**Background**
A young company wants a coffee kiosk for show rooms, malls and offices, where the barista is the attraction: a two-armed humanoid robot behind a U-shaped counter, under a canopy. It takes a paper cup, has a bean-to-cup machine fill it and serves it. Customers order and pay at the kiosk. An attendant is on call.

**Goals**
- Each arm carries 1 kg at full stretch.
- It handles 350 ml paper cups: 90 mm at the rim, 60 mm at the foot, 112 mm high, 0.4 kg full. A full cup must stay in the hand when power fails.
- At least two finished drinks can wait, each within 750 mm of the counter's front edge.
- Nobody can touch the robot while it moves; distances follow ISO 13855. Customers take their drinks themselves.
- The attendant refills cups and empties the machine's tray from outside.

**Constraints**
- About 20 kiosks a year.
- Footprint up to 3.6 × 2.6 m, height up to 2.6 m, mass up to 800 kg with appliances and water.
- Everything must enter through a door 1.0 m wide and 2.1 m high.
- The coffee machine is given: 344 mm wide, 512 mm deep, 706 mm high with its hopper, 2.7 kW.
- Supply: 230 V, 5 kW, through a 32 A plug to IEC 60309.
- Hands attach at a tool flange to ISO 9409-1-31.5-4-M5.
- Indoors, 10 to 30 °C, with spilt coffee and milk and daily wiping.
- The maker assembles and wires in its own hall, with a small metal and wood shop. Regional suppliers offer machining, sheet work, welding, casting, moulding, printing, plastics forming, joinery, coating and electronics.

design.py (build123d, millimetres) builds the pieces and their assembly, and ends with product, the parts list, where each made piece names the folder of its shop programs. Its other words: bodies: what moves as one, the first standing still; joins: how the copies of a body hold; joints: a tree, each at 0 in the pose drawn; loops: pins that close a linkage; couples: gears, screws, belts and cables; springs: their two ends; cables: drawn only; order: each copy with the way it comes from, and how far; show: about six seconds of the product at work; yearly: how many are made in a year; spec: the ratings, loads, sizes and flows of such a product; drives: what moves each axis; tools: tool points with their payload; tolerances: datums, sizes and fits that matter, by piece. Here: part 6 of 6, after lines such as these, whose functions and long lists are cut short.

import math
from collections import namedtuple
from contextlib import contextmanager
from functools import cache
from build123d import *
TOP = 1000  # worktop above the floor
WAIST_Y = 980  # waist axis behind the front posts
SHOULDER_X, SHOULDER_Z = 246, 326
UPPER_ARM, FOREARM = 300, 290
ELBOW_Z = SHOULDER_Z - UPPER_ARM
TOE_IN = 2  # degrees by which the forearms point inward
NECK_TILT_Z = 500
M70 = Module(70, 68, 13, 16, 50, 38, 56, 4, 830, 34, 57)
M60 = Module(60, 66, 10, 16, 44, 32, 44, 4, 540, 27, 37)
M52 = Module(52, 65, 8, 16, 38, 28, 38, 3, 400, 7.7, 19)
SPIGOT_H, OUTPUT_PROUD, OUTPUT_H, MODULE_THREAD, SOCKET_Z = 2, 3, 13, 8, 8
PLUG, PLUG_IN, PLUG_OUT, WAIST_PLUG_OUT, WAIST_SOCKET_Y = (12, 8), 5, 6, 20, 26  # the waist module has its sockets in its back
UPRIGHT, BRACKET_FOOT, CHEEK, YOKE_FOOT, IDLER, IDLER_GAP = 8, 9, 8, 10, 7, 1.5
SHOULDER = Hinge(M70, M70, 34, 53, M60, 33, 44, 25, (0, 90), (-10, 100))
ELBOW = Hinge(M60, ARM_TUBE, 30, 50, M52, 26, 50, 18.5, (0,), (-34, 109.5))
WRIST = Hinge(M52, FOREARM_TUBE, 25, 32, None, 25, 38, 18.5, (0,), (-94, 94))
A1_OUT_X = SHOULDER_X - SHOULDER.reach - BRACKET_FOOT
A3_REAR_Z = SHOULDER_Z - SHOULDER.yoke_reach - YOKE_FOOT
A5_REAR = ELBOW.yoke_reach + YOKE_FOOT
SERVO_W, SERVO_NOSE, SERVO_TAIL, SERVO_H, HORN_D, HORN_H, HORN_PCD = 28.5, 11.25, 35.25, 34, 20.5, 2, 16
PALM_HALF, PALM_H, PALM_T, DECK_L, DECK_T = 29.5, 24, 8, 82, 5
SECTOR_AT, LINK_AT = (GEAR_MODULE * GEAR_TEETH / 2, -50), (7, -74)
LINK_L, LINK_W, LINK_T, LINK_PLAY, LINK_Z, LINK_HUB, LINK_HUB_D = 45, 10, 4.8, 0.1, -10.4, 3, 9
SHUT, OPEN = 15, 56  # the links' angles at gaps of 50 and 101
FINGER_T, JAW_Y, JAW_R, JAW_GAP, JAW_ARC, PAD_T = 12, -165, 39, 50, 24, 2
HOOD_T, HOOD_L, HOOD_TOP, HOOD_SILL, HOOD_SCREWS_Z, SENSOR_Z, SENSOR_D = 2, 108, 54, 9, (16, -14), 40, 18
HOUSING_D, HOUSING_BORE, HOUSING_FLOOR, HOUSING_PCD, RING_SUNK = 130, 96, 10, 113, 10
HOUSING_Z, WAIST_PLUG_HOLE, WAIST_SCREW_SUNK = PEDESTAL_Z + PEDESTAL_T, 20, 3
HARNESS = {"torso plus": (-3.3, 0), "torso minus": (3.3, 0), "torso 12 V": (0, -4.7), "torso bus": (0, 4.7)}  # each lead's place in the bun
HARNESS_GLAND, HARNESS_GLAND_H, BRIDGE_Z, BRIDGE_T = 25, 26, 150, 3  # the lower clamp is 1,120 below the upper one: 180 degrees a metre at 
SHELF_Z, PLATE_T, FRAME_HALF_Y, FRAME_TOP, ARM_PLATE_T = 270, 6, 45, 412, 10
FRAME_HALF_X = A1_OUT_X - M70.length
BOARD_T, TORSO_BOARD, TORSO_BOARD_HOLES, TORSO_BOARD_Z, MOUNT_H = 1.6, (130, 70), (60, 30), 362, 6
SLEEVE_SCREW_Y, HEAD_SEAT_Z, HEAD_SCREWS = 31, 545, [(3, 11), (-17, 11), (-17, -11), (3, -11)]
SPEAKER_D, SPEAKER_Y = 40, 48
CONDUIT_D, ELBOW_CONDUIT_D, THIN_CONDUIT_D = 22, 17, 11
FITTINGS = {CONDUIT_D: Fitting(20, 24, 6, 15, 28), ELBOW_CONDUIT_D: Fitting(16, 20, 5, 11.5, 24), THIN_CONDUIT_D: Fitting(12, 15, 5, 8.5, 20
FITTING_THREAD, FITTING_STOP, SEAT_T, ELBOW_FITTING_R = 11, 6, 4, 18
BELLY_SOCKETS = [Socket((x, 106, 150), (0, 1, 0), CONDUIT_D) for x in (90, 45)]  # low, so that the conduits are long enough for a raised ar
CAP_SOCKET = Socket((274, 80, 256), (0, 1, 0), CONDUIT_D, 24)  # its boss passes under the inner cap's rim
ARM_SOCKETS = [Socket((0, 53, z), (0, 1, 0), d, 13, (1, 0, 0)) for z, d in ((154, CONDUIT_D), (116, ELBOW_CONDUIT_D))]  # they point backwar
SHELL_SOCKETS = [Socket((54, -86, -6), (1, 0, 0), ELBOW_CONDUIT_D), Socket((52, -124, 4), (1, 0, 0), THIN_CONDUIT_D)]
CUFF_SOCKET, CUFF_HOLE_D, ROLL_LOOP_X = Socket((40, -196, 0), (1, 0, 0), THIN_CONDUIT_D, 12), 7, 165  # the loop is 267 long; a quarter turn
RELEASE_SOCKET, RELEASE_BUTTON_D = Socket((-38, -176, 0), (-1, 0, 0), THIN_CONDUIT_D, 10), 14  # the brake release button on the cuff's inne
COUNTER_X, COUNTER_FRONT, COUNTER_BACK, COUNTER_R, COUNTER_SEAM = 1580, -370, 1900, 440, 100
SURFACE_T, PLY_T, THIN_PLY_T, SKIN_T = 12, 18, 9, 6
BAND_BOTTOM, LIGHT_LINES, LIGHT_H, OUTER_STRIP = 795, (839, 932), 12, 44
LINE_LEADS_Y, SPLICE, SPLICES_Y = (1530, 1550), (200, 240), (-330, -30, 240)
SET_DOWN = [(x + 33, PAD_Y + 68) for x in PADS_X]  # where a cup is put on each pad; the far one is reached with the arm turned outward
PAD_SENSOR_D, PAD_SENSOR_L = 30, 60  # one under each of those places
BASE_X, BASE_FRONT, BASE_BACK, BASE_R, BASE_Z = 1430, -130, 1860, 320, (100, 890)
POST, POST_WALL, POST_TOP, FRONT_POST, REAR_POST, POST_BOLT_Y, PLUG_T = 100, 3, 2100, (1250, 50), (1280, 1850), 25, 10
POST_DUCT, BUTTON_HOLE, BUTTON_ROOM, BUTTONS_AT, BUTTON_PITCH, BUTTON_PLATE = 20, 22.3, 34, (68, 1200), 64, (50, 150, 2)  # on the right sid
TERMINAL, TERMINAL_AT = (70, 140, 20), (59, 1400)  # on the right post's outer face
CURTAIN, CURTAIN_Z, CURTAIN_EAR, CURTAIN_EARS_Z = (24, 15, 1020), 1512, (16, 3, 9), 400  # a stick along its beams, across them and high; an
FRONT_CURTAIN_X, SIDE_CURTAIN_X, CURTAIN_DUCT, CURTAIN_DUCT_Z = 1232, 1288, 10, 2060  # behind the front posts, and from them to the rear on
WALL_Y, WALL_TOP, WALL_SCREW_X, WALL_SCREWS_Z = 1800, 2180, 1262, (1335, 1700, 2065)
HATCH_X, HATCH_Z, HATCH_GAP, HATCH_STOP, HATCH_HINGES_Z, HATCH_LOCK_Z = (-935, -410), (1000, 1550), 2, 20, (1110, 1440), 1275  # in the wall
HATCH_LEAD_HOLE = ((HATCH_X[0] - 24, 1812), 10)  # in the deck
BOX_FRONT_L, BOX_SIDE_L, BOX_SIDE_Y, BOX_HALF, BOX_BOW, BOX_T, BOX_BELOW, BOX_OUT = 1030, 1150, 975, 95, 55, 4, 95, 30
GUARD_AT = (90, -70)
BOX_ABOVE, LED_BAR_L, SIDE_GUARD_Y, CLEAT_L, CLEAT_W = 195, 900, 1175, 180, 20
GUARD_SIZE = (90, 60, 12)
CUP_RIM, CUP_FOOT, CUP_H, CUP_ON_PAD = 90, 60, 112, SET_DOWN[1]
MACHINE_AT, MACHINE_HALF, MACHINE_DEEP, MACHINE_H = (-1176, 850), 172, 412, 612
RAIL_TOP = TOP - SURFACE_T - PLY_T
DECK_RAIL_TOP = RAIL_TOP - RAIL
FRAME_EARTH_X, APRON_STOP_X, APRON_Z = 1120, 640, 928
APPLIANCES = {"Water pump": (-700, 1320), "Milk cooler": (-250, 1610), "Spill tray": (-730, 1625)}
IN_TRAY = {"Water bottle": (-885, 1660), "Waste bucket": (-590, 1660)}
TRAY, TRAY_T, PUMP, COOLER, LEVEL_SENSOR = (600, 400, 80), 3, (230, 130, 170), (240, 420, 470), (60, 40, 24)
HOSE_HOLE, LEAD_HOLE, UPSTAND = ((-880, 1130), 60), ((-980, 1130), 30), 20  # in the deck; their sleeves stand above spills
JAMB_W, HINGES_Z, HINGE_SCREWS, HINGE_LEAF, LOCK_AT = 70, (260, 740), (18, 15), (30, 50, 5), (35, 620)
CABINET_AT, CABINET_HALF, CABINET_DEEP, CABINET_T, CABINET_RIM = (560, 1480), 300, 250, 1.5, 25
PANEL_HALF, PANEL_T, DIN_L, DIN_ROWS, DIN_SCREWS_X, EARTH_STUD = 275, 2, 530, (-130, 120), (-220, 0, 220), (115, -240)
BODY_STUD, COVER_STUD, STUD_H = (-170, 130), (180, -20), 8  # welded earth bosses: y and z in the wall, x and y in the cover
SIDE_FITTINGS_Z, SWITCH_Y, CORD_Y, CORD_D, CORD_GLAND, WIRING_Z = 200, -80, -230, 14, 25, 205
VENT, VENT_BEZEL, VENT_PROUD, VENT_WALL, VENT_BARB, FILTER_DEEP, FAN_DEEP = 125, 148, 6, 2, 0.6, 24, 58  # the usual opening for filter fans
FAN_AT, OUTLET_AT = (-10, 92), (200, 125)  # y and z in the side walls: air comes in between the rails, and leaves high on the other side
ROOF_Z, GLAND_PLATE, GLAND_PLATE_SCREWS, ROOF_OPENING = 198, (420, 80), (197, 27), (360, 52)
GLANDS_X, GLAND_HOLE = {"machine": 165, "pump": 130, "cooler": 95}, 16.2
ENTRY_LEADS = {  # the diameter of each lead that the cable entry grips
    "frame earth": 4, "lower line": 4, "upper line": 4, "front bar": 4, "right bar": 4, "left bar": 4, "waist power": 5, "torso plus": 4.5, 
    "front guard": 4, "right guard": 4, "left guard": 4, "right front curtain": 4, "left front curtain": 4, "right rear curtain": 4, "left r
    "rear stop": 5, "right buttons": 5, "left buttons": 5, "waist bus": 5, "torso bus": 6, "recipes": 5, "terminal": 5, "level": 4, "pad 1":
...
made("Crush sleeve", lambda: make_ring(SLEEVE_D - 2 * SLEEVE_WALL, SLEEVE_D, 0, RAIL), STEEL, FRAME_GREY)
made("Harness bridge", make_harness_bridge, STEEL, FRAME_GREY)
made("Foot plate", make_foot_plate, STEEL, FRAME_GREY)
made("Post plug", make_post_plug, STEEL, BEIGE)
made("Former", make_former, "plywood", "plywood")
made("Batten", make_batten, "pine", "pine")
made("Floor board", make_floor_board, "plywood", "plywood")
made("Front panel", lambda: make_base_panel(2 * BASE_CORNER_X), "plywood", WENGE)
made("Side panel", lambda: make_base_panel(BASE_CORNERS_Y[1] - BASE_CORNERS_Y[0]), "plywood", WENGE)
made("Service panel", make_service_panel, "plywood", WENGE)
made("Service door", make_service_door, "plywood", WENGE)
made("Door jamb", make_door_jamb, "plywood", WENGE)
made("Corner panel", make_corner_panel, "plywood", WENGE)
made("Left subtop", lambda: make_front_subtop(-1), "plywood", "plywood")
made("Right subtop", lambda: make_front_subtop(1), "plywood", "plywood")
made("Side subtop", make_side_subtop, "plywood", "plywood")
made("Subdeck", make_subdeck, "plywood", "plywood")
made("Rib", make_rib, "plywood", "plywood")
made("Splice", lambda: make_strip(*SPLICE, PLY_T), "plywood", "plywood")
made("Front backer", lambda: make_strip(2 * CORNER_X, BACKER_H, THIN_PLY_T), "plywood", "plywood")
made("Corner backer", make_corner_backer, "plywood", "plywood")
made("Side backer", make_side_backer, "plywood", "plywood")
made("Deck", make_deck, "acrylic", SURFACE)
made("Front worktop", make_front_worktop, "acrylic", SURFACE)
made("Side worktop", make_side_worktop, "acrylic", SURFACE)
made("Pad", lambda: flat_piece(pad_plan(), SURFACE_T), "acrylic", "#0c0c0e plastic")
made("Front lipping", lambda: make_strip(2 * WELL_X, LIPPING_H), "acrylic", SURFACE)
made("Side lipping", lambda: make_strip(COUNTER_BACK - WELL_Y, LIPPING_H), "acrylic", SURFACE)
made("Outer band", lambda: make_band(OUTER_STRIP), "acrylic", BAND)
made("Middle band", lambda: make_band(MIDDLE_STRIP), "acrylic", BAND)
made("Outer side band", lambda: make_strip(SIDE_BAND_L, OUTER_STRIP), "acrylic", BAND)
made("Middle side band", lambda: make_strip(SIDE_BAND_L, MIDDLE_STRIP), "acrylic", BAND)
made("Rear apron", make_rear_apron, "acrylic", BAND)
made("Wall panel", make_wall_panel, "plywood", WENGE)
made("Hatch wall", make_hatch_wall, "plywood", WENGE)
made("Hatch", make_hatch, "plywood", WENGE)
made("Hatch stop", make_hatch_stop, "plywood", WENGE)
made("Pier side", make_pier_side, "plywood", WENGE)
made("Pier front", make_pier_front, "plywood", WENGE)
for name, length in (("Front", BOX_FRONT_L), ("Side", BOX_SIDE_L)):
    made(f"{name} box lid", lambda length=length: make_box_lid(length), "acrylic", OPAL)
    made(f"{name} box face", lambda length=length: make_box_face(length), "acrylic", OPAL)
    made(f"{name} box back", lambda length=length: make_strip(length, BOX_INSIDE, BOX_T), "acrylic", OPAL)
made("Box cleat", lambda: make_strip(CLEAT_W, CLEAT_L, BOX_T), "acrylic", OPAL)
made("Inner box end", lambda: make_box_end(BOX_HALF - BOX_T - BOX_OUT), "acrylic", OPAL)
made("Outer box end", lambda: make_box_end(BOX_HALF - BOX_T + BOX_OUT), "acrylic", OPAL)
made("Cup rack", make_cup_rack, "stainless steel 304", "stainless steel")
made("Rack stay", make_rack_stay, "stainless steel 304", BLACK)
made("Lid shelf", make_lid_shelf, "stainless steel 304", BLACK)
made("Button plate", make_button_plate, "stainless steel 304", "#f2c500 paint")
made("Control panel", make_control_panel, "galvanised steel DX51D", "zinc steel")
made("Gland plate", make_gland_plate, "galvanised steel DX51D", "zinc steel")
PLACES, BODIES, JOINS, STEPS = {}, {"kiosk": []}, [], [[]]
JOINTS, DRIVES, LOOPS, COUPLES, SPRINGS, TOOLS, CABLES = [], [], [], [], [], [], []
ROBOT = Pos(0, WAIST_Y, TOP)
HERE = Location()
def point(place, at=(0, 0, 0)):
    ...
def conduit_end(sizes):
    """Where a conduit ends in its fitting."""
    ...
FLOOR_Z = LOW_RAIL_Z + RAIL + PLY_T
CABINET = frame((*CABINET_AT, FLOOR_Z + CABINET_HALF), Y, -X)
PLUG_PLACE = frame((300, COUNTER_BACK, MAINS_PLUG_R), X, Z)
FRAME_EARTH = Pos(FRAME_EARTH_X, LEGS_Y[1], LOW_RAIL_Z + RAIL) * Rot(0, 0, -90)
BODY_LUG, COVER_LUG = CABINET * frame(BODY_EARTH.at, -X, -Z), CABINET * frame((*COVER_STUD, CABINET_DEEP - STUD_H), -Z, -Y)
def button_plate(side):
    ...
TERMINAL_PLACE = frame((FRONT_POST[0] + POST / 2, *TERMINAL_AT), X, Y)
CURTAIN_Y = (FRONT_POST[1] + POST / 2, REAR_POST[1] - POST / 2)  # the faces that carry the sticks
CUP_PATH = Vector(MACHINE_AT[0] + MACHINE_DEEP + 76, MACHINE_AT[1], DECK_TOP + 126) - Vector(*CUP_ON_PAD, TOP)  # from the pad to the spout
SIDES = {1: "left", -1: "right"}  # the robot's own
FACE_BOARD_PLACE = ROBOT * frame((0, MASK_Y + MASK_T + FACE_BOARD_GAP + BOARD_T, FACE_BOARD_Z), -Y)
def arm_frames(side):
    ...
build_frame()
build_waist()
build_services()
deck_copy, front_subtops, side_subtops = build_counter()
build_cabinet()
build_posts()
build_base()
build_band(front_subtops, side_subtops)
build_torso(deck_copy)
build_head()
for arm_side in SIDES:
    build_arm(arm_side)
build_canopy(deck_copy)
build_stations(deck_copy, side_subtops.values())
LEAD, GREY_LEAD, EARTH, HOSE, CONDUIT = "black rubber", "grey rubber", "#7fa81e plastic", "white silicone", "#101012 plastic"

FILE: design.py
def cable(d, *runs, finish=LEAD, sweep=60, stub=0):
    """Each run is a body, a frame and corners in that frame. The cable rounds each corner as widely as fits, up to `sweep` on either side; its ends run straight for `stub`."""
    spots = [(body, Vector(point(place, at))) for body, place, *path in runs for at in path]
    through = []
    for k, ((body, a), (next_body, b)) in enumerate(zip(spots, spots[1:])):
        way, length = (b - a).normalized(), (b - a).length
        first, last = k == 0, k == len(spots) - 2
        room = min(sweep, length - stub if first or last else length / 2)
        marks = [(0 if first else room, body), (length if last else length - room, next_body)]
        if marks[1][0] - marks[0][0] < 2:
            del marks[first]
        through += [[owner, [round(v, 2) for v in a + way * along], [round(v, 3) for v in way]] for along, owner in marks]
    CABLES.append({"d": d, "finish": finish, "through": through})


def wire(d, *path, **more):
    cable(d, ("kiosk", HERE, *path), **more)


def terminal(name, row, along=0, copy=0):
    """A terminal in a unit's upper (1) or lower (-1) row, in the cabinet's frame."""
    sizes = DIN_UNITS[name]
    return sizes.places[copy] + along, DIN_ROWS[sizes.rail] + row * (sizes.high / 2 - 7), DIN_Z + sizes.deep - 18


def earth_clamp(k):
    return terminal("Earth block", 1 if k < 6 else -1, 12 * (k % 6) - 30)


SAFETY_INPUTS = [lead for lead in ENTRY_LEADS if lead.endswith(("guard", "curtain", "hatch", "stop", "buttons"))]


def safety_input(lead):
    return terminal("Safety relay", 1, 30 - 6 * SAFETY_INPUTS.index(lead))


def inside(d, *path, **more):
    cable(d, ("kiosk", CABINET, *path), sweep=36, **more)


def link(d, start, end, **more):
    """A jumper between two terminals, which loops out in front of the units."""
    inside(d, start, (*start[:2], WIRING_Z), (*end[:2], WIRING_Z), end, **more)


def leave(lead, start, z):
    """From a terminal out through the cabinet's roof, and up to this height."""
    x, y = (GLANDS_X[lead], 0) if lead in GLANDS_X else ENTRY_HOLES[lead]
    *path, last = [point(CABINET, at) for at in (start, (*start[:2], ROOF_Z - y), (x, CABINET_HALF - 70, ROOF_Z - y))]
    return [*path, last, (last[0], last[1], z)]


def feed(lead, start, z, *path, finish=GREY_LEAD, sweep=18):
    """A lead from the cabinet; a corner's None stands for the same as at the corner before."""
    route = leave(lead, start, z)
    for at in path:
        route.append([before if v is None else v for v, before in zip(at, route[-1])])
    wire(ENTRY_LEADS[lead], *route, finish=finish, sweep=sweep)


def wire_cabinet():
    switch_x, z = CABINET_HALF - CABINET_T - 55, SIDE_FITTINGS_Z
    gland_x, gap_y, floor = CABINET_HALF - 9, CABINET_AT[1] + z, CORD_D / 2
    cable(CORD_D, ("kiosk", CABINET, (switch_x, SWITCH_Y - 10, z), (switch_x - 60, SWITCH_Y - 10, z), (switch_x - 60, CORD_Y, z), (CABINET_AT[0], CORD_Y, z)),
          ("kiosk", HERE, (0, gap_y, floor), (0, COUNTER_BACK, floor), (200, COUNTER_BACK, MAINS_PLUG_R), point(PLUG_PLACE, (0, 0, 30))))
    at = terminal("Breaker", 1, -30)
    inside(9, (switch_x, SWITCH_Y + 12, z), (at[0], SWITCH_Y + 12, z), (*at[:2], z - 50), at)
    link(7, terminal("Breaker", 1, -46), terminal("Mains contactor", -1))
    link(7, terminal("Breaker", -1, -30), terminal("Supply 48 V", -1, 30))
    link(7, terminal("Supply 48 V", -1, -30), terminal("Supply 48 V", -1, 30, 1))
    link(6, terminal("Breaker", 1, -10), terminal("Supply 24 V", -1, -15))
    link(6, terminal("Supply 24 V", -1, 15), terminal("Supply 12 V", -1, 10))
    for d, start, end in (
        (7, ("Supply 48 V", 1, 20), ("Contactor", -1, -20)), (7, ("Supply 48 V", 1, 20, 1), ("Contactor", -1, -34)), (6, ("Supply 12 V", 1, 10), ("Servo relay", -1, 5)),
        (9, ("Contactor", 1, 10), ("Fuse block", -1, -22)), (7, ("Supply 24 V", 1), ("Fuse block", -1, 22)), (4, ("Fuse block", -1, 0), ("Safety relay", -1, 29)),
        (4, ("Fuse block", -1, 9), ("Computer", -1, 30)), (4, ("Safety relay", -1, 5), ("Contactor", -1)), (4, ("Safety relay", -1, -5), ("Mains contactor", 1, -16)),
        (4, ("Safety relay", -1, 15), ("Servo relay", -1, -5)), (5, ("Safety relay", -1, -15), ("Motion monitor", 1, 5)), (6, ("Motion monitor", 1, -5), ("Computer", -1, -50)),
    ):
        link(d, terminal(*start), terminal(*end), finish=GREY_LEAD)
    start, fan_x = terminal("Fuse block", -1, -10), FAN_DEEP - CABINET_HALF
    inside(4, start, (*start[:2], WIRING_Z), (fan_x + 40, FAN_AT[0], WIRING_Z), (fan_x + 40, *FAN_AT), (fan_x, *FAN_AT), finish=GREY_LEAD)

    # Earth cores; those of the cords run to where the sheath ends, inside the gland.
    for k, end in enumerate((("Supply 48 V", 1, 46), ("Supply 48 V", 1, 46, 1), ("Supply 12 V", -1, -10))):
        link(3, earth_clamp(k), terminal(*end), finish=EARTH)
    link(3, earth_clamp(11), terminal("Supply 24 V", -1, 26), finish=EARTH)
    for k, x in enumerate(GLANDS_X.values()):
        start = earth_clamp(5 - k)
        inside(3, start, (*start[:2], ROOF_Z - 20), (x, CABINET_HALF - 60, ROOF_Z - 20), (x, CABINET_HALF - 8, ROOF_Z - 6.5), finish=EARTH)
    start = earth_clamp(10)
    inside(4, start, (*start[:2], z - 30), (gland_x - 60, CORD_Y, z - 30), (gland_x, CORD_Y, z - 10), finish=EARTH)
    start, (x, y) = earth_clamp(9), EARTH_STUD
    inside(4, start, (*start[:2], DIN_Z + 80), (x, y + 52, DIN_Z + 80), (x, y + 36, DIN_Z + 3), (x, y + 15, DIN_Z + 3), finish=EARTH)
    start = earth_clamp(7)
    cable(4, ("kiosk", CABINET, start, (*start[:2], BODY_STUD[1])), ("kiosk", BODY_LUG, (0, 70, 50), (0, 70, 3), (0, 15, 3)), finish=EARTH, sweep=20)
    start = earth_clamp(6)  # the cover's strap is long enough to stand the cover aside
    cable(4, ("kiosk", CABINET, start, (*start[:2], 225), (-150, start[1], 225), (-150, COVER_STUD[1], 225)), ("kiosk", COVER_LUG, (0, 70, 17), (0, 45, 3), (0, 15, 3)), finish=EARTH)
    feed("frame earth", earth_clamp(8), 830, (*point(FRAME_EARTH, (0, 80, 0))[:2], None), *(point(FRAME_EARTH, (0, y, z)) for y, z in ((80, 40), (50, 3), (15, 3))), finish=EARTH)


def wire_appliances():
    (lead_x, lead_y), (hose_x, hose_y) = LEAD_HOLE[0], HOSE_HOLE[0]
    back, flank, low = MACHINE_AT[0], MACHINE_AT[1] + MACHINE_HALF, FLOOR_Z + 50
    (pump_x, pump_y), (cooler_x, cooler_y), _, (bottle_x, bottle_y), (bucket_x, bucket_y) = (*APPLIANCES.values(), *IN_TRAY.values())
    pump_top, pump_end, cooler_back = FLOOR_Z + PUMP[2], pump_x + PUMP[0] / 2, cooler_y - COOLER[1] / 2
    wire(9, *leave("machine", terminal("Mains contactor", 1, 12), 860), (0, 1400, 860), (lead_x - 5, lead_y + 120, 860), (lead_x - 5, lead_y, 860), (lead_x - 5, lead_y, 1040), (back - 70, lead_y - 40, 1007),
         (back - 70, 880, 1007), (back - 45, 830, 1040), (back, 830, 1040), sweep=40)
    wire(6, *leave("pump", terminal("Mains contactor", 1), 845), (0, pump_y, 845), (pump_end + 80, pump_y, 845), (pump_end + 80, pump_y, low), (pump_end, pump_y, low), sweep=36)
    wire(6, *leave("cooler", terminal("Breaker", 1, 20), 845), (0, cooler_back - 60, 845), (cooler_x, cooler_back - 60, 820), (cooler_x, cooler_back - 60, low), (cooler_x, cooler_back, low), sweep=36)
    wire(8, (bottle_x, bottle_y, FLOOR_Z + TRAY_T + BOTTLE[-1][1]), (bottle_x, bottle_y, 760), (pump_x - 90, pump_y, 760), (pump_x - 90, pump_y, pump_top), finish=HOSE)
    for d, dx, dy, start in ((8, 12, 12, [(pump_x + 60, pump_y, pump_top), (pump_x + 60, pump_y, 750)]), (6, 12, -12, [(cooler_x, cooler_y - 120, FLOOR_Z + COOLER[2]), (cooler_x, cooler_y - 120, 770)]),
                             (12, -10, 0, [(bucket_x, bucket_y - 100, FLOOR_Z + 250), (bucket_x, bucket_y - 100, 620)])):
        x, y = hose_x + dx, hose_y + dy
        wire(d, *start, (x, y, start[-1][2] + 20), (x, y, 1070 + dy), (x, flank, 1070 + dy), finish=HOSE)
    feed("recipes", terminal("Computer", 1, 20), 850, (lead_x + 5, lead_y + 150, None), (None, lead_y, None), (None, None, 1130), (None, flank, None), sweep=30)
    level_x, level_z = bucket_x + LEVEL_SENSOR[0] / 2, DECK_RAIL_TOP - LEVEL_SENSOR[2] / 2
    feed("level", terminal("Computer", 1, -20), 838, (level_x + 60, bucket_y, None), (None, None, level_z), (level_x, None, None))


def wire_counter():
    over = (BASE_Z[1] + DECK_RAIL_TOP) / 2  # between the base and the rails
    for k, (x, y) in enumerate(SET_DOWN):
        feed(f"pad {k + 1}", terminal("Computer", 1, -40 - 12 * k), 820 + 6 * k, (None, y, None), (x, None, None), (None, None, RAIL_TOP + PLY_T - PAD_SENSOR_L))
    for k, (lead, y, z) in enumerate(zip(("lower line", "upper line"), LINE_LEADS_Y, LIGHT_LINES)):
        x = COUNTER_X - SKIN_T
        feed(lead, terminal("Fuse block", 1, 26 - 7 * k), 840, (960, y, None), (None, None, over), (x - 130, None, None), (x - 60, None, z + LIGHT_H / 2), (x, None, None))
    feed("rear stop", safety_input("rear stop"), 830, (APRON_STOP_X, 1795, None), (None, None, APRON_Z), (None, COUNTER_BACK + SKIN_T - 50, None))
    (x, y), leaf_z = HATCH_LEAD_HOLE[0], HATCH_HINGES_Z[0] - HINGE_LEAF[1] / 2
    feed("hatch", safety_input("hatch"), 826, (x + 70, 1795, None), (None, None, 880), (x, y, over), (None, None, leaf_z - 55), (None, WALL_Y + 3, leaf_z - 25), (None, None, leaf_z))
    beam_z, bar_z, (post_x, post_y), stick_top = POST_TOP + POST / 2, POST_TOP + POST + 6, FRONT_POST, CURTAIN_Z + CURTAIN[2] / 2
    in_duct = dict(zip(("curtain", "buttons", "front guard", "front bar", "terminal"), circle_of(POST_DUCT / 2, 5, 90)))

    def up_front_post(side, lead):
        dx, dy = in_duct[lead]
        return (None, 340 + 2 * dx + dy, None), (side * (960 + dx), post_y + dy, None), (None, None, over - dx), (side * (post_x + dx), None, over - dx - 2), (None, None, RAIL_TOP + 50)

    def past_buttons(dx, side=1):
        return (side * (post_x + dx), post_y - 25, RAIL_TOP + 130), (None, None, BUTTONS_AT[1] + 100)

    def to_stick(side, y, face, out):
        return (side * SIDE_CURTAIN_X, y, CURTAIN_DUCT_Z - 200), (None, None, CURTAIN_DUCT_Z), (None, face + 18 * out, None), (None, None, stick_top)

    for side, name in ((1, "right"), (-1, "left")):
        (x, y, upper), (_, _, lower) = (point(button_plate(side), (u, v, BUTTON_PLATE[2] - 50)) for u, v in BUTTON_POINTS)
        feed(f"{name} buttons", safety_input(f"{name} buttons"), 846, *up_front_post(side, "buttons"), (x - 24, y - 4, lower - 60), (None, None, lower), (x, None, None))
        wire(4, (x, y + 4, lower), (x - 18, y + 4, lower), (x - 18, y + 4, upper), (x, y + 4, upper), finish=GREY_LEAD)
        lead, y = f"{name} front curtain", CURTAIN_Y[0] + 6
        feed(lead, safety_input(lead), 838, *up_front_post(side, "curtain"), *past_buttons(4, side), *to_stick(side, post_y, CURTAIN_Y[0], 1))
        wire(4, *((side * x, y, stick_top + up) for x, up in ((SIDE_CURTAIN_X, 0), (SIDE_CURTAIN_X, 18), (FRONT_CURTAIN_X, 18), (FRONT_CURTAIN_X, 0))), finish=GREY_LEAD, sweep=18)
    feed("terminal", terminal("Computer", 1, 0), 854, *up_front_post(1, "terminal"), *past_buttons(24), (post_x + 12, *TERMINAL_AT), point(TERMINAL_PLACE, (0, 0, 4)))
    to_beam = lambda dx: ((post_x + dx, post_y, POST_TOP - 100), (None, None, beam_z))
    feed("front bar", terminal("Fuse block", 1, 12), 862, *up_front_post(1, "front bar"), *past_buttons(14), *to_beam(3), (LED_DUCT, post_y, beam_z), (None, None, bar_z + 6), (LED_BAR_L / 2, None, bar_z))
    guard_x, guard_y = GUARD_AT[0], post_y - BOX_OUT + GUARD_AT[1]
    feed("front guard", safety_input("front guard"), 868, *up_front_post(1, "front guard"), *past_buttons(-16), *to_beam(-3), (guard_x, post_y + 10, beam_z), (None, post_y - 30, None), (None, guard_y, None), (None, None, beam_z - BOX_BELOW))
    (x, y), duct_y = REAR_POST, BOX_SIDE_Y + LED_DUCT
    for side, name in ((1, "right"), (-1, "left")):
        for lead, start, z, dy, end in (
            (f"{name} bar", terminal("Fuse block", 1, 2 + 3 * side), 860, 2.5, [(duct_y, beam_z + 5), (duct_y, bar_z + 6), (BOX_SIDE_Y + LED_BAR_L / 2, bar_z)]),
            (f"{name} guard", safety_input(f"{name} guard"), 852, -2.5, [(SIDE_GUARD_Y, beam_z - 5), (SIDE_GUARD_Y, beam_z - BOX_BELOW + BOX_T + GUARD_SIZE[2])]),
        ):
            feed(lead, start, z, (side * 960, 1785 + 2 * dy, None), (None, None, over), (side * x, y + dy, over - 2), (None, None, beam_z + 2 * dy), *((None, *at) for at in end))
        lead = f"{name} rear curtain"
        feed(lead, safety_input(lead), 844, (side * 966, 1785, None), (None, None, over - 6), (side * (x + 5), y, over - 8), (None, None, RAIL_TOP + 100), *to_stick(side, y, CURTAIN_Y[1], -1))


BOARD_FACE = -FRAME_HALF_Y - PLATE_T - MOUNT_H - BOARD_T
PLUG_Y = BOARD_FACE - 5
# The plugs of the torso board, in the board's own frame; those of the arms are the left one's.
INLET_PLUGS, POWER_PITCH = {"48 V": (0, -24), "12 V": (-32, -27), "bus": (32, -27)}, 10
ARM_PLUGS = {"swing": (55, 16), "spread": (55, 5), "twist": (55, -6), "elbow": (55, -17)}
NECK_PLUGS = {"pan": (26, 28), "tilt": (0, 28), "face": (-26, 28)}


def plug(at, side=1):
    return side * at[0], PLUG_Y, TORSO_BOARD_Z + at[1]


def wire_torso():
    plug_z = TOP + HOUSING_Z + HOUSING_FLOOR - WAIST_PLUG_OUT
    for lead, start, way in (("waist power", terminal("Fuse block", 1, -10), 1), ("waist bus", terminal("Computer", 1, 70), -1)):
        feed(lead, start, 822, (way * 45, 1300, None), (None, WAIST_Y + way * WAIST_SOCKET_Y, None), (0, None, None), (None, None, plug_z), finish=LEAD, sweep=22)
    starts = terminal("Fuse block", 1, -19), terminal("Fuse block", 1, -26), terminal("Servo relay", 1), terminal("Computer", 1, 50)
    ends = *((INLET_PLUGS["48 V"][0] + way * POWER_PITCH / 2, INLET_PLUGS["48 V"][1]) for way in (-1, 1)), INLET_PLUGS["12 V"], INLET_PLUGS["bus"]
    for (lead, (u, v)), start, at in zip(HARNESS.items(), starts, ends):
        (x, y, z), level, drop, under = plug(at), 840 + 2 * v, (90 + 2 * u, WAIST_Y + 150 - 2 * v), BRIDGE_Z - 40 + v
        cable(ENTRY_LEADS[lead], ("kiosk", HERE, *leave(lead, start, level), (*drop, level), (*drop, under), (u, WAIST_Y + v, under), (u, WAIST_Y + v, BRIDGE_Z + 20)),
              ("torso", ROBOT, (u, v, SHELF_Z), (u, v, 338 + v), (x, -135, 276), (x, -135, z), (x, y, z)), sweep=32)
    neck, head_place = ("neck", ROBOT), ("head", ROBOT)
    (x, y, z), socket_z = plug(NECK_PLUGS["pan"]), FRAME_TOP - SERVO_H + 15
    cable(3, ("torso", ROBOT, (x, y, z), (x, y, 428), (58, -14, 428), (58, 10, socket_z), (30, SERVO_TAIL + 16, socket_z), (0, SERVO_TAIL + 16, socket_z), (0, SERVO_TAIL - 3, socket_z)))
    (x, y, z), socket_z = plug(NECK_PLUGS["tilt"]), NECK_TILT_Z - SERVO_TAIL
    cable(3, ("torso", ROBOT, (x, y, z), (x, y, 424), (24, -36, 426), (38, 0, 428)), (*neck, (31, 6, 462), (14, 0, socket_z - 3.5), (-3, 0, socket_z - 2)))
    x, y, z = plug(NECK_PLUGS["face"])
    cable(4, ("torso", ROBOT, (x, y, z), (x, y, 424), (-34, -20, 426)), (*neck, (-31, -21, 475)),
          (*head_place, (-24, -29, 520), (-16, -50, 548), (-16, -62, 552), point(ROBOT.inverse() * FACE_BOARD_PLACE, (*FACE_PLUGS["bus"], -4))))
    cable(3, (*head_place, point(ROBOT.inverse() * FACE_BOARD_PLACE, (*FACE_PLUGS["speaker"], -4)), (16, -56, 552), (16, -20, 572), (0, SPEAKER_Y - 30, 572), (0, SPEAKER_Y - 11, HEAD_SEAT_Z + FRAME_T + 11)))


FACE_PLUGS = {"bus": (-16, -34), "speaker": (16, -34)}

def wire_arm(side):
    name, arm = SIDES[side], arm_frames(side)
    shoulder, spread, upper, elbow, forearm, hand = (f"{name} {part}" for part in ("shoulder", "shoulder yoke", "upper arm", "elbow yoke", "forearm", "hand"))

    def run(body, place, *path):
        """Corners as on the left arm."""
        return (body, place, *((side * x, y, z) for x, y, z in path))

    def through_window(key, x):
        _, y, z = start = plug(ARM_PLUGS[key])
        return start, (x, y, z), (x, -30, z)

    def conduit(d, sweep=FAR):
        return {"finish": CONDUIT, "sweep": sweep, "stub": FITTINGS[d].length - FITTING_STOP}

    def on_plug(module):
        """From a module's axis to the middle of its plug's head."""
        return module.d / 2 + PLUG_OUT / 2

    (x0, belly_y, z0), (x1, _, _), cap, (arm_x, arm_y, high), (_, _, low), (u0, y0, w0), (u1, y1, w1), (cuff_x, cuff_y, _) = (
        conduit_end(sizes) for sizes in (*BELLY_SOCKETS, CAP_SOCKET, *ARM_SOCKETS, *SHELL_SOCKETS, CUFF_SOCKET))
    half, spread_y, under = PLUG[0] / 2, -rear_x(SHOULDER) - SOCKET_Z, SHOULDER_Z - on_plug(M70)
    cable(5, run("torso", ROBOT, *through_window("swing", 82), (88, 0, 384), (FRAME_HALF_X + SOCKET_Z, 0, 384), (FRAME_HALF_X + SOCKET_Z, 0, SHOULDER_Z + M70.d / 2 + PLUG_OUT)))
    cable(5, run("torso", ROBOT, *through_window("spread", 90)[:2], (90, -34, 362), (66, -14, 340), (78, 0, SHOULDER_Z), (FRAME_HALF_X + 10, 0, SHOULDER_Z)),  # under the module, away from the cap's sweep
          run(shoulder, ROBOT, (A1_OUT_X - 10, 0, SHOULDER_Z), (203, 1, SHOULDER_Z - 1), (211, 14, 304), (227, spread_y, under + 2), (SHOULDER_X - half, spread_y, under)))
    for key, d, x, out, inside in (("elbow", 6, x0, 80, (84, -10, 305)), ("twist", 5, x1, 88, (45, 0, 372))):
        cable(d, run("torso", ROBOT, *through_window(key, out), inside, (x, 64, 305), (x, 64, z0), (x, belly_y, z0)))

    cable(CONDUIT_D, run("torso", ROBOT, (x0, belly_y, z0), (x0, 232, z0), (x0, 232, 335)), run(shoulder, ROBOT, (270, 200, 335), (365, 120, 280)), run(upper, arm.upper, (112, arm_y, high), (arm_x, arm_y, high)), **conduit(CONDUIT_D))
    cable(CONDUIT_D, run("torso", ROBOT, (x1, belly_y, z0), (x1, 280, z0), (x1, 292, 335)), run(spread, ROBOT, (cap[0] + 14, 300, 300), (cap[0], 186, cap[2]), cap), **conduit(CONDUIT_D))
    cable(ELBOW_CONDUIT_D, run(upper, arm.upper, (arm_x, arm_y, low), (85, arm_y, low)), run(elbow, arm.elbow, (140, 20, 10), (134, y0, w0), (u0, y0, w0)), **conduit(ELBOW_CONDUIT_D))
    cable(THIN_CONDUIT_D, run(elbow, arm.elbow, (u1, y1, w1), (ROLL_LOOP_X, y1, w1)), run(forearm, arm.elbow, (ROLL_LOOP_X, cuff_y, 0), (cuff_x, cuff_y, 0)), **conduit(THIN_CONDUIT_D, (y1 - cuff_y) / 2))

    twist_x, twist_z = SHOULDER_X + on_plug(M60), A3_REAR_Z - SOCKET_Z
    cable(5, run(spread, ROBOT, cap, (cap[0], 50, cap[2]), (twist_x, 28, 257), (twist_x, half, twist_z)))
    socket_x = rear_x(ELBOW) + SOCKET_Z
    cable(5, run(upper, arm.upper, (arm_x, arm_y, high + 3), (0, arm_y, high + 3), (0, 0, high + 2)),
          (upper, arm.upper, (0, 0, 100), (0, 0, 66), (-12, 30, 60), (socket_x, on_plug(M60), ELBOW_Z + half)), sweep=ELBOW_FITTING_R)
    cable(6, run(upper, arm.upper, (arm_x, arm_y, high - 2.5), (0, arm_y, high - 2.5), (0, 32, high - 2.5), (0, 32, low), (0, arm_y, low), (arm_x, arm_y, low)), sweep=ELBOW_FITTING_R)
    roll_y, roll_z = -A5_REAR - SOCKET_Z, -on_plug(M52)
    cable(4.5, run(elbow, arm.elbow, (u0, y0 + 3.3, w0), (31, y0 + 3.3, w0 - 2), (20, -A5_REAR - 18, roll_z), (half, roll_y, roll_z)), sweep=12)
    cable(6, run(elbow, arm.elbow, (u0, y0 - 2, w0), (29.5, y0 - 2, w0), (29.5, y1 - 0.6, w1), (u1, y1 - 0.6, w1)), sweep=19)
    socket_x, wrist = rear_x(WRIST) + SOCKET_Z, -FOREARM
    cable(4.5, run(forearm, arm.elbow, (cuff_x, cuff_y, 0), (30, cuff_y - 1.9, 0), (0, cuff_y - 1.9, 0), (0, -230, 0)),
          (forearm, arm.elbow, (-2, wrist + 31, 2), (-12, wrist + 27, 20), (socket_x, wrist + 17, on_plug(M52)), (socket_x, wrist + half, on_plug(M52))))
    x, y, _ = RELEASE_SOCKET.at
    cable(2, run(forearm, arm.elbow, (x + FITTING_THREAD + 1, y, 0), (x + FITTING_THREAD + 1, cuff_y + 3, 0), (-8, cuff_y + 3, 0), (-4, -230, 0)),
          (forearm, arm.elbow, (-5, wrist + 31, -1), (-16, wrist + 27, 19), (socket_x - 2, wrist + 17, on_plug(M52)), (socket_x - 2, wrist + half, on_plug(M52))), sweep=7)
    tail = (SECTOR_AT[0], SECTOR_AT[1] + SERVO_TAIL - 1, DECK_T / 2 + SERVO_H - 14)
    cable(3.5, run(forearm, arm.elbow, (cuff_x, cuff_y, 0), (10, cuff_y + 2.3, 0), (0, cuff_y + 1, 0), (-56, cuff_y, 0), (-60, wrist, 0), (-30, wrist, 0)), run(hand, arm.elbow, (30, wrist, 0), (62, wrist, 0), (56, wrist - 26, 40)),
          (hand, arm.hand, (tail[0] + 4 * side, 6, 42), (tail[0], -11, 38), tail))
    cable(3, (hand, arm.hand, (tail[0] - 3, tail[1], tail[2]), (tail[0] - 6, -10, 34), (-6, -16, 44), (-4, -50, 42), (0, -66, SENSOR_Z), (0, 30 - HOOD_L, SENSOR_Z)))


wire_cabinet()
wire_appliances()
wire_counter()
wire_torso()
for arm_side in SIDES:
    wire_arm(arm_side)


GRIP_HEIGHT, GRIP = 66, 17.5  # up the cup; the jaws' angle there
CUP_REACH = WRIST.yoke_reach + YOKE_FOOT - JAW_Y - polar(LINK_L, SHUT)[0] + polar(LINK_L, SHUT + GRIP)[0]  # from the wrist's axis


def reach(x, y, z):
    """Waist and right arm for level jaws at this place."""
    forward = math.sqrt(x ** 2 + (y - WAIST_Y) ** 2 - SHOULDER_X ** 2)
    ahead, down = forward - CUP_REACH, TOP + SHOULDER_Z - z
    span = math.hypot(ahead, down)
    swing = math.degrees(math.atan2(ahead, down) - math.acos((UPPER_ARM ** 2 + span ** 2 - FOREARM ** 2) / (2 * UPPER_ARM * span)))
    elbow = 90 - math.degrees(math.acos((UPPER_ARM ** 2 + FOREARM ** 2 - span ** 2) / (2 * UPPER_ARM * FOREARM)))
    waist = math.degrees(math.atan2(x, WAIST_Y - y) + math.atan2(SHOULDER_X, forward))
    return {"waist": round(waist, 2), "right swing": round(swing, 2), "right twist": TOE_IN, "right elbow": round(elbow, 2), "right wrist": round(-swing - elbow, 2)}


def carry(share):
    """The cup at this share of its way from the pad to the spout, with the jaws round it."""
    x, y, z = Vector(*CUP_ON_PAD, TOP + GRIP_HEIGHT) + CUP_PATH * share
    return {**reach(x, y, z), "cup": round(CUP_PATH.length * share, 1)}


BEFORE_CUP = reach(CUP_ON_PAD[0], CUP_ON_PAD[1] + 110, TOP + GRIP_HEIGHT + 10)


def greeting(share):
    raised = {"left swing": 40, "left spread": 35, "left twist": 25, "left elbow": 5, "left roll": 80, "left wrist": 20, "left grip": OPEN - SHUT, "neck pan": 45, "neck tilt": -22}
    return {joint: round(READY.get(joint, 0) + share * angle, 2) for joint, angle in raised.items()}


READY = {"left swing": 15, "left elbow": 10, "neck tilt": 14}
SHOW = [
    {"move": {**BEFORE_CUP, **READY, "right grip": OPEN - SHUT}, "seconds": 1},
    {"move": carry(0), "seconds": 0.45},
    {"move": {"right grip": GRIP}, "seconds": 0.55},
    *({"move": {**carry(k / 8), **greeting(k / 8)}, "seconds": 0.18, "steady": True} for k in range(1, 9)),
    {"move": {"left twist": -10, "left wrist": -30}, "seconds": 0.45},
    *({"move": {**carry(k / 8), **greeting(k / 8), "left twist": -1.25 * k, "left wrist": -3.75 * k}, "seconds": 0.18, "steady": True} for k in range(7, -1, -1)),
    {"move": {"right grip": OPEN - SHUT}, "seconds": 0.55},
    {"move": BEFORE_CUP, "seconds": 0.45},
    {"move": {"waist": 0, "right swing": 15, "right spread": 25, "right elbow": 5, "right roll": -50, "right wrist": 0}, "light": True, "seconds": 0.6},
]

def copies(piece):
    shape = MAKERS[piece]()
    return [place * shape for place in PLACES[piece]]


if __name__ == "__main__":
    assembly = Compound(children=[
        *copies("Side rail"),  # Side rail
        *copies("Cross rail"),  # Cross rail
        *copies("Crush sleeve"),  # Crush sleeve
        *copies("Deck rail"),  # Deck rail
        *copies("Pedestal rail"),  # Pedestal rail
        *copies("Pedestal leg"),  # Pedestal leg
        *copies("Foot plate"),  # Foot plate
        *copies("Harness bridge"),  # Harness bridge
        *copies("Leg"),  # Leg
        *copies("Low side rail"),  # Low side rail
        *copies("Outrigger"),  # Outrigger
        *copies("Low cross rail"),  # Low cross rail
        *copies("Levelling foot"),  # Levelling foot
        *copies("Waist housing"),  # Waist housing
        *copies("Pin 5x12"),  # Pin 5x12
        *copies("Module 80 case"),  # Module 80 case
        *copies("Module 80 output"),  # Module 80 output
        *copies("Waist plug"),  # Waist plug
        *copies("Roller ring outer"),  # Roller ring outer
        *copies("Roller ring inner"),  # Roller ring inner
        *copies("Cap screw M5x20"),  # Cap screw M5x20
        *copies("Waist shim"),  # Waist shim
        *copies("Waist hub"),  # Waist hub
        *copies("Cap screw M5x16"),  # Cap screw M5x16
        *copies("Waist liner"),  # Waist liner
        *copies("Pedestal plate"),  # Pedestal plate
        *copies("Pin 6x20"),  # Pin 6x20
        *copies("Cap screw M6x25"),  # Cap screw M6x25
        *copies("Button screw M10x65"),  # Button screw M10x65
        *copies("Lock nut M10"),  # Lock nut M10
        *copies("Harness gland"),  # Harness gland
        *copies("Cord gland nut"),  # Cord gland nut
        *copies("Floor board"),  # Floor board
        *copies("Panel screw 25"),  # Panel screw 25
        *copies("Rivet nut M4"),  # Rivet nut M4
        *copies("Earth lock washer"),  # Earth lock washer
        *copies("Earth lug"),  # Earth lug
        *copies("Button screw M4x12"),  # Button screw M4x12
        *copies("Water pump"),  # Water pump
        *copies("Milk cooler"),  # Milk cooler
        *copies("Spill tray"),  # Spill tray
        *copies("Water bottle"),  # Water bottle
        *copies("Waste bucket"),  # Waste bucket
        *copies("Subdeck"),  # Subdeck
        *copies("Panel screw 16"),  # Panel screw 16
        *copies("Deck"),  # Deck
        *copies("Grommet 60x50"),  # Grommet 60x50
        *copies("Grommet 30x50"),  # Grommet 30x50
        *copies("Grommet 10x32"),  # Grommet 10x32
        *copies("Level sensor"),  # Level sensor
        *copies("Right subtop"),  # Right subtop
        *copies("Left subtop"),  # Left subtop
        *copies("Side subtop"),  # Side subtop
        *copies("Panel screw 55"),  # Panel screw 55
        *copies("Splice"),  # Splice
        *copies("Grommet 33x18"),  # Grommet 33x18
        *copies("Pad sensor"),  # Pad sensor
        *copies("Front lipping"),  # Front lipping
        *copies("Side lipping"),  # Side lipping
        *copies("Front worktop"),  # Front worktop
        *copies("Side worktop"),  # Side worktop
        *copies("Pad"),  # Pad
        *copies("Cabinet"),  # Cabinet
        *copies("Button screw M4x6"),  # Button screw M4x6
        *copies("Control panel"),  # Control panel
        *copies("Clinch nut M4"),  # Clinch nut M4
        *copies("DIN rail"),  # DIN rail
        *copies("Breaker"),  # Breaker
        *copies("Earth block"),  # Earth block
        *copies("Mains contactor"),  # Mains contactor
        *copies("Supply 48 V"),  # Supply 48 V
        *copies("End clamp"),  # End clamp
        *copies("Supply 24 V"),  # Supply 24 V
        *copies("Supply 12 V"),  # Supply 12 V
        *copies("Fuse block"),  # Fuse block
        *copies("Contactor"),  # Contactor
        *copies("Servo relay"),  # Servo relay
        *copies("Safety relay"),  # Safety relay
        *copies("Motion monitor"),  # Motion monitor
        *copies("Computer"),  # Computer
        *copies("Button screw M5x10"),  # Button screw M5x10
        *copies("Gland plate"),  # Gland plate
        *copies("Cable entry"),  # Cable entry
        *copies("Cable gland"),  # Cable gland
        *copies("Gland nut"),  # Gland nut
        *copies("Button screw M4x8"),  # Button screw M4x8
        *copies("Main switch"),  # Main switch
        *copies("Panel nut"),  # Panel nut
        *copies("Cord gland"),  # Cord gland
        *copies("Filter fan"),  # Filter fan
        *copies("Outlet filter"),  # Outlet filter
        *copies("Cabinet cover"),  # Cabinet cover
        *copies("Mains plug"),  # Mains plug
        *copies("Order post"),  # Order post
        *copies("Post plug"),  # Post plug
        *copies("Front joint"),  # Front joint
        *copies("Grommet 20x50"),  # Grommet 20x50
        *copies("Grommet 20x13"),  # Grommet 20x13
        *copies("Grommet 10x6"),  # Grommet 10x6
        *copies("Side curtain"),  # Side curtain
        *copies("Front curtain"),  # Front curtain
        *copies("Grommet 14x6"),  # Grommet 14x6
        *copies("Order terminal"),  # Order terminal
        *copies("Cap screw M4x12"),  # Cap screw M4x12
        *copies("Rear post"),  # Rear post
        *copies("Rear joint"),  # Rear joint
        *copies("Rivet nut M5"),  # Rivet nut M5
        *copies("Button plate"),  # Button plate
        *copies("Stop button"),  # Stop button
        *copies("Reset button"),  # Reset button
        *copies("Cap screw M10x55"),  # Cap screw M10x55
        *copies("Front post"),  # Front post
        *copies("Left rear post"),  # Left rear post
        *copies("Release switch"),  # Release switch
        *copies("Former"),  # Former
        *copies("Batten"),  # Batten
        *copies("Wood insert M5"),  # Wood insert M5
        *copies("Front panel"),  # Front panel
        *copies("Door jamb"),  # Door jamb
        *copies("Side panel"),  # Side panel
        *copies("Corner panel"),  # Corner panel
        *copies("Rib"),  # Rib
        *copies("Front backer"),  # Front backer
        *copies("Corner backer"),  # Corner backer
        *copies("Side backer"),  # Side backer
        *copies("Outer band"),  # Outer band
        *copies("Outer side band"),  # Outer side band
        *copies("Middle band"),  # Middle band
        *copies("Middle side band"),  # Middle side band
        *copies("Light line"),  # Light line
        *copies("Waist collar"),  # Waist collar
        *copies("Left belly"),  # Left belly
        *copies("Right belly"),  # Right belly
        *copies("Insert M3"),  # Insert M3
        *copies("Fitting nut M20"),  # Fitting nut M20
        *copies("Conduit fitting 22"),  # Conduit fitting 22
        *copies("Spine foot"),  # Spine foot
        *copies("Spine tube"),  # Spine tube
        *copies("Spine shelf"),  # Spine shelf
        *copies("Arm plate"),  # Arm plate
        *copies("Module 70 case"),  # Module 70 case
        *copies("Module 70 output"),  # Module 70 output
        *copies("Cap screw M4x16"),  # Cap screw M4x16
        *copies("Module plug"),  # Module plug
        *copies("Chest plate"),  # Chest plate
        *copies("Board mount"),  # Board mount
        *copies("Torso board"),  # Torso board
        *copies("Cap screw M3x14"),  # Cap screw M3x14
        *copies("Cap screw M6x20"),  # Cap screw M6x20
        *copies("Neck plate"),  # Neck plate
        *copies("Neck servo case"),  # Neck servo case
        *copies("Neck servo horn"),  # Neck servo horn
        *copies("Cap screw M2.5x10"),  # Cap screw M2.5x10
        *copies("Neck housing"),  # Neck housing
        *copies("Pan bearing inner ring"),  # Pan bearing inner ring
        *copies("Pan bearing outer ring"),  # Pan bearing outer ring
        *copies("Neck spindle"),  # Neck spindle
        *copies("Drive pin"),  # Drive pin
        *copies("Cap screw M3x12"),  # Cap screw M3x12
        *copies("Neck bracket"),  # Neck bracket
        *copies("Cap screw M3x8"),  # Cap screw M3x8
        *copies("Cap screw M2.5x6"),  # Cap screw M2.5x6
        *copies("Head bracket"),  # Head bracket
        *copies("Cap screw M2x6"),  # Cap screw M2x6
        *copies("Tilt bearing inner ring"),  # Tilt bearing inner ring
        *copies("Tilt bearing outer ring"),  # Tilt bearing outer ring
        *copies("Shoulder screw 4x8"),  # Shoulder screw 4x8
        *copies("Left flank"),  # Left flank
        *copies("Flank tab"),  # Flank tab
        *copies("Button screw M3x8"),  # Button screw M3x8
        *copies("Right flank"),  # Right flank
        *copies("Left chest"),  # Left chest
        *copies("Right chest"),  # Right chest
        *copies("Left yoke"),  # Left yoke
        *copies("Right yoke"),  # Right yoke
        *copies("Left back"),  # Left back
        *copies("Right back"),  # Right back
        *copies("Button screw M3x12"),  # Button screw M3x12
        *copies("Sleeve carrier"),  # Sleeve carrier
        *copies("Neck sleeve"),  # Neck sleeve
        *copies("Head frame"),  # Head frame
        *copies("Eye guide"),  # Eye guide
        *copies("Brow guide"),  # Brow guide
        *copies("Smile guide"),  # Smile guide
        *copies("Face board"),  # Face board
        *copies("Button screw M3x6"),  # Button screw M3x6
        *copies("Speaker"),  # Speaker
        *copies("Left helmet"),  # Left helmet
        *copies("Ear disc"),  # Ear disc
        *copies("Black screw M3x10"),  # Black screw M3x10
        *copies("Right helmet"),  # Right helmet
        *copies("Face window"),  # Face window
        *copies("Shoulder bracket"),  # Shoulder bracket
        *copies("Stub axle"),  # Stub axle
        *copies("Pin 8x14"),  # Pin 8x14
        *copies("Cap screw M4x10"),  # Cap screw M4x10
        *copies("Shoulder yoke"),  # Shoulder yoke
        *copies("Module 60 case"),  # Module 60 case
        *copies("Module 60 output"),  # Module 60 output
        *copies("Upper arm tube"),  # Upper arm tube
        *copies("Cap screw M4x14"),  # Cap screw M4x14
        *copies("Pin 3x8"),  # Pin 3x8
        *copies("Bearing inner ring"),  # Bearing inner ring
        *copies("Bearing outer ring"),  # Bearing outer ring
        *copies("Shoulder idler"),  # Shoulder idler
        *copies("Left cap"),  # Left cap
        *copies("Inner cap"),  # Inner cap
        *copies("Button screw M3x10"),  # Button screw M3x10
        *copies("Elbow bracket"),  # Elbow bracket
        *copies("Arm cover front"),  # Arm cover front
        *copies("Arm cover back"),  # Arm cover back
        *copies("Conduit elbow 22"),  # Conduit elbow 22
        *copies("Fitting nut M16"),  # Fitting nut M16
        *copies("Conduit elbow 17"),  # Conduit elbow 17
        *copies("Cap screw M3x10"),  # Cap screw M3x10
        *copies("Elbow yoke"),  # Elbow yoke
        *copies("Module 52 case"),  # Module 52 case
        *copies("Module 52 output"),  # Module 52 output
        *copies("Cap screw M3x16"),  # Cap screw M3x16
        *copies("Forearm tube"),  # Forearm tube
        *copies("Left forearm shell"),  # Left forearm shell
        *copies("Conduit fitting 17"),  # Conduit fitting 17
        *copies("Fitting nut M12"),  # Fitting nut M12
        *copies("Conduit fitting 11"),  # Conduit fitting 11
        *copies("Cuff"),  # Cuff
        *copies("Button nut"),  # Button nut
        *copies("Release button"),  # Release button
        *copies("Wrist bracket"),  # Wrist bracket
        *copies("Wrist yoke"),  # Wrist yoke
        *copies("Wrist idler"),  # Wrist idler
        *copies("Grommet 9x15"),  # Grommet 9x15
        *copies("Grommet 16x6"),  # Grommet 16x6
        *copies("Pin 5x10"),  # Pin 5x10
        *copies("Palm"),  # Palm
        *copies("Grip servo case"),  # Grip servo case
        *copies("Grip servo horn"),  # Grip servo horn
        *copies("Cap screw M2.5x8"),  # Cap screw M2.5x8
        *copies("Drive sector"),  # Drive sector
        *copies("Finger link"),  # Finger link
        *copies("Cap screw M2x12"),  # Cap screw M2x12
        *copies("Shoulder screw 4x10"),  # Shoulder screw 4x10
        *copies("Finger"),  # Finger
        *copies("Jaw shoe"),  # Jaw shoe
        *copies("Finger pad"),  # Finger pad
        *copies("Shoulder screw 4x5"),  # Shoulder screw 4x5
        *copies("Idle sector"),  # Idle sector
        *copies("Gear guard"),  # Gear guard
        *copies("Jaw spring"),  # Jaw spring
        *copies("Outer hood"),  # Outer hood
        *copies("Inner hood"),  # Inner hood
        *copies("Cup sensor"),  # Cup sensor
        *copies("Sensor nut"),  # Sensor nut
        *copies("Elbow idler"),  # Elbow idler
        *copies("Right cap"),  # Right cap
        *copies("Right forearm shell"),  # Right forearm shell
        *copies("Wall panel"),  # Wall panel
        *copies("Button screw M5x30"),  # Button screw M5x30
        *copies("Pier side"),  # Pier side
        *copies("Hatch wall"),  # Hatch wall
        *copies("Hatch stop"),  # Hatch stop
        *copies("Hatch"),  # Hatch
        *copies("Lock barrel"),  # Lock barrel
        *copies("Lock handle"),  # Lock handle
        *copies("Switch hinge fixed leaf"),  # Switch hinge fixed leaf

        *copies("Switch hinge door leaf"),  # Switch hinge door leaf
        *copies("Hinge fixed leaf"),  # Hinge fixed leaf
        *copies("Hinge door leaf"),  # Hinge door leaf
        *copies("Button screw M5x25"),  # Button screw M5x25
        *copies("Washer M5"),  # Washer M5
        *copies("Lock nut M5"),  # Lock nut M5
        *copies("Button screw M5x35"),  # Button screw M5x35
        *copies("Hatch cam"),  # Hatch cam
        *copies("Wide washer M4"),  # Wide washer M4
        *copies("Pier front"),  # Pier front
        *copies("Panel screw 38"),  # Panel screw 38
        *copies("Front beam"),  # Front beam
        *copies("Side beam"),  # Side beam
        *copies("Cap screw M10x16"),  # Cap screw M10x16
        *copies("Beam cap"),  # Beam cap
        *copies("LED bar"),  # LED bar
        *copies("Inner box end"),  # Inner box end
        *copies("Outer box end"),  # Outer box end
        *copies("Front box lid"),  # Front box lid
        *copies("Front box back"),  # Front box back
        *copies("Front box face"),  # Front box face
        *copies("Box cleat"),  # Box cleat
        *copies("Guard sensor"),  # Guard sensor
        *copies("Side box lid"),  # Side box lid
        *copies("Side box back"),  # Side box back
        *copies("Side box face"),  # Side box face
        *copies("Coffee machine body"),  # Coffee machine body
        *copies("Coffee machine back"),  # Coffee machine back
        *copies("Coffee machine front"),  # Coffee machine front
        *copies("Coffee machine hopper"),  # Coffee machine hopper
        *copies("Coffee machine canister"),  # Coffee machine canister
        *copies("Coffee machine lock"),  # Coffee machine lock
        *copies("Coffee machine nozzle"),  # Coffee machine nozzle
        *copies("Cup rack"),  # Cup rack
        *copies("Lid shelf"),  # Lid shelf
        *copies("Rack stay"),  # Rack stay
        *copies("Cup"),  # Cup
        *copies("Lid"),  # Lid
        *copies("Rear apron"),  # Rear apron
        *copies("Service door"),  # Service door
        *copies("Lock cam"),  # Lock cam
        *copies("Service panel"),  # Service panel
        *copies("Button screw M5x20"),  # Button screw M5x20
    ])

product = {
    "name": "Robot barista kiosk",
    "yearly": 20,
    "pieces": PIECES,
    "bodies": BODIES,
    "joins": JOINS,
    "joints": JOINTS,
    "loops": LOOPS,
    "couples": COUPLES,
    "springs": SPRINGS,
    "drives": DRIVES,
    "tools": TOOLS,
    "cables": CABLES,
    "order": STEPS[0],
    "show": SHOW,
    "tolerances": {"together": [["Pedestal plate", "Pedestal rail"]]},  # the plate is the jig for its frame's two dowel holes
    "spec": {"grams": 650000, "volts": 230, "watts": 5000},
}
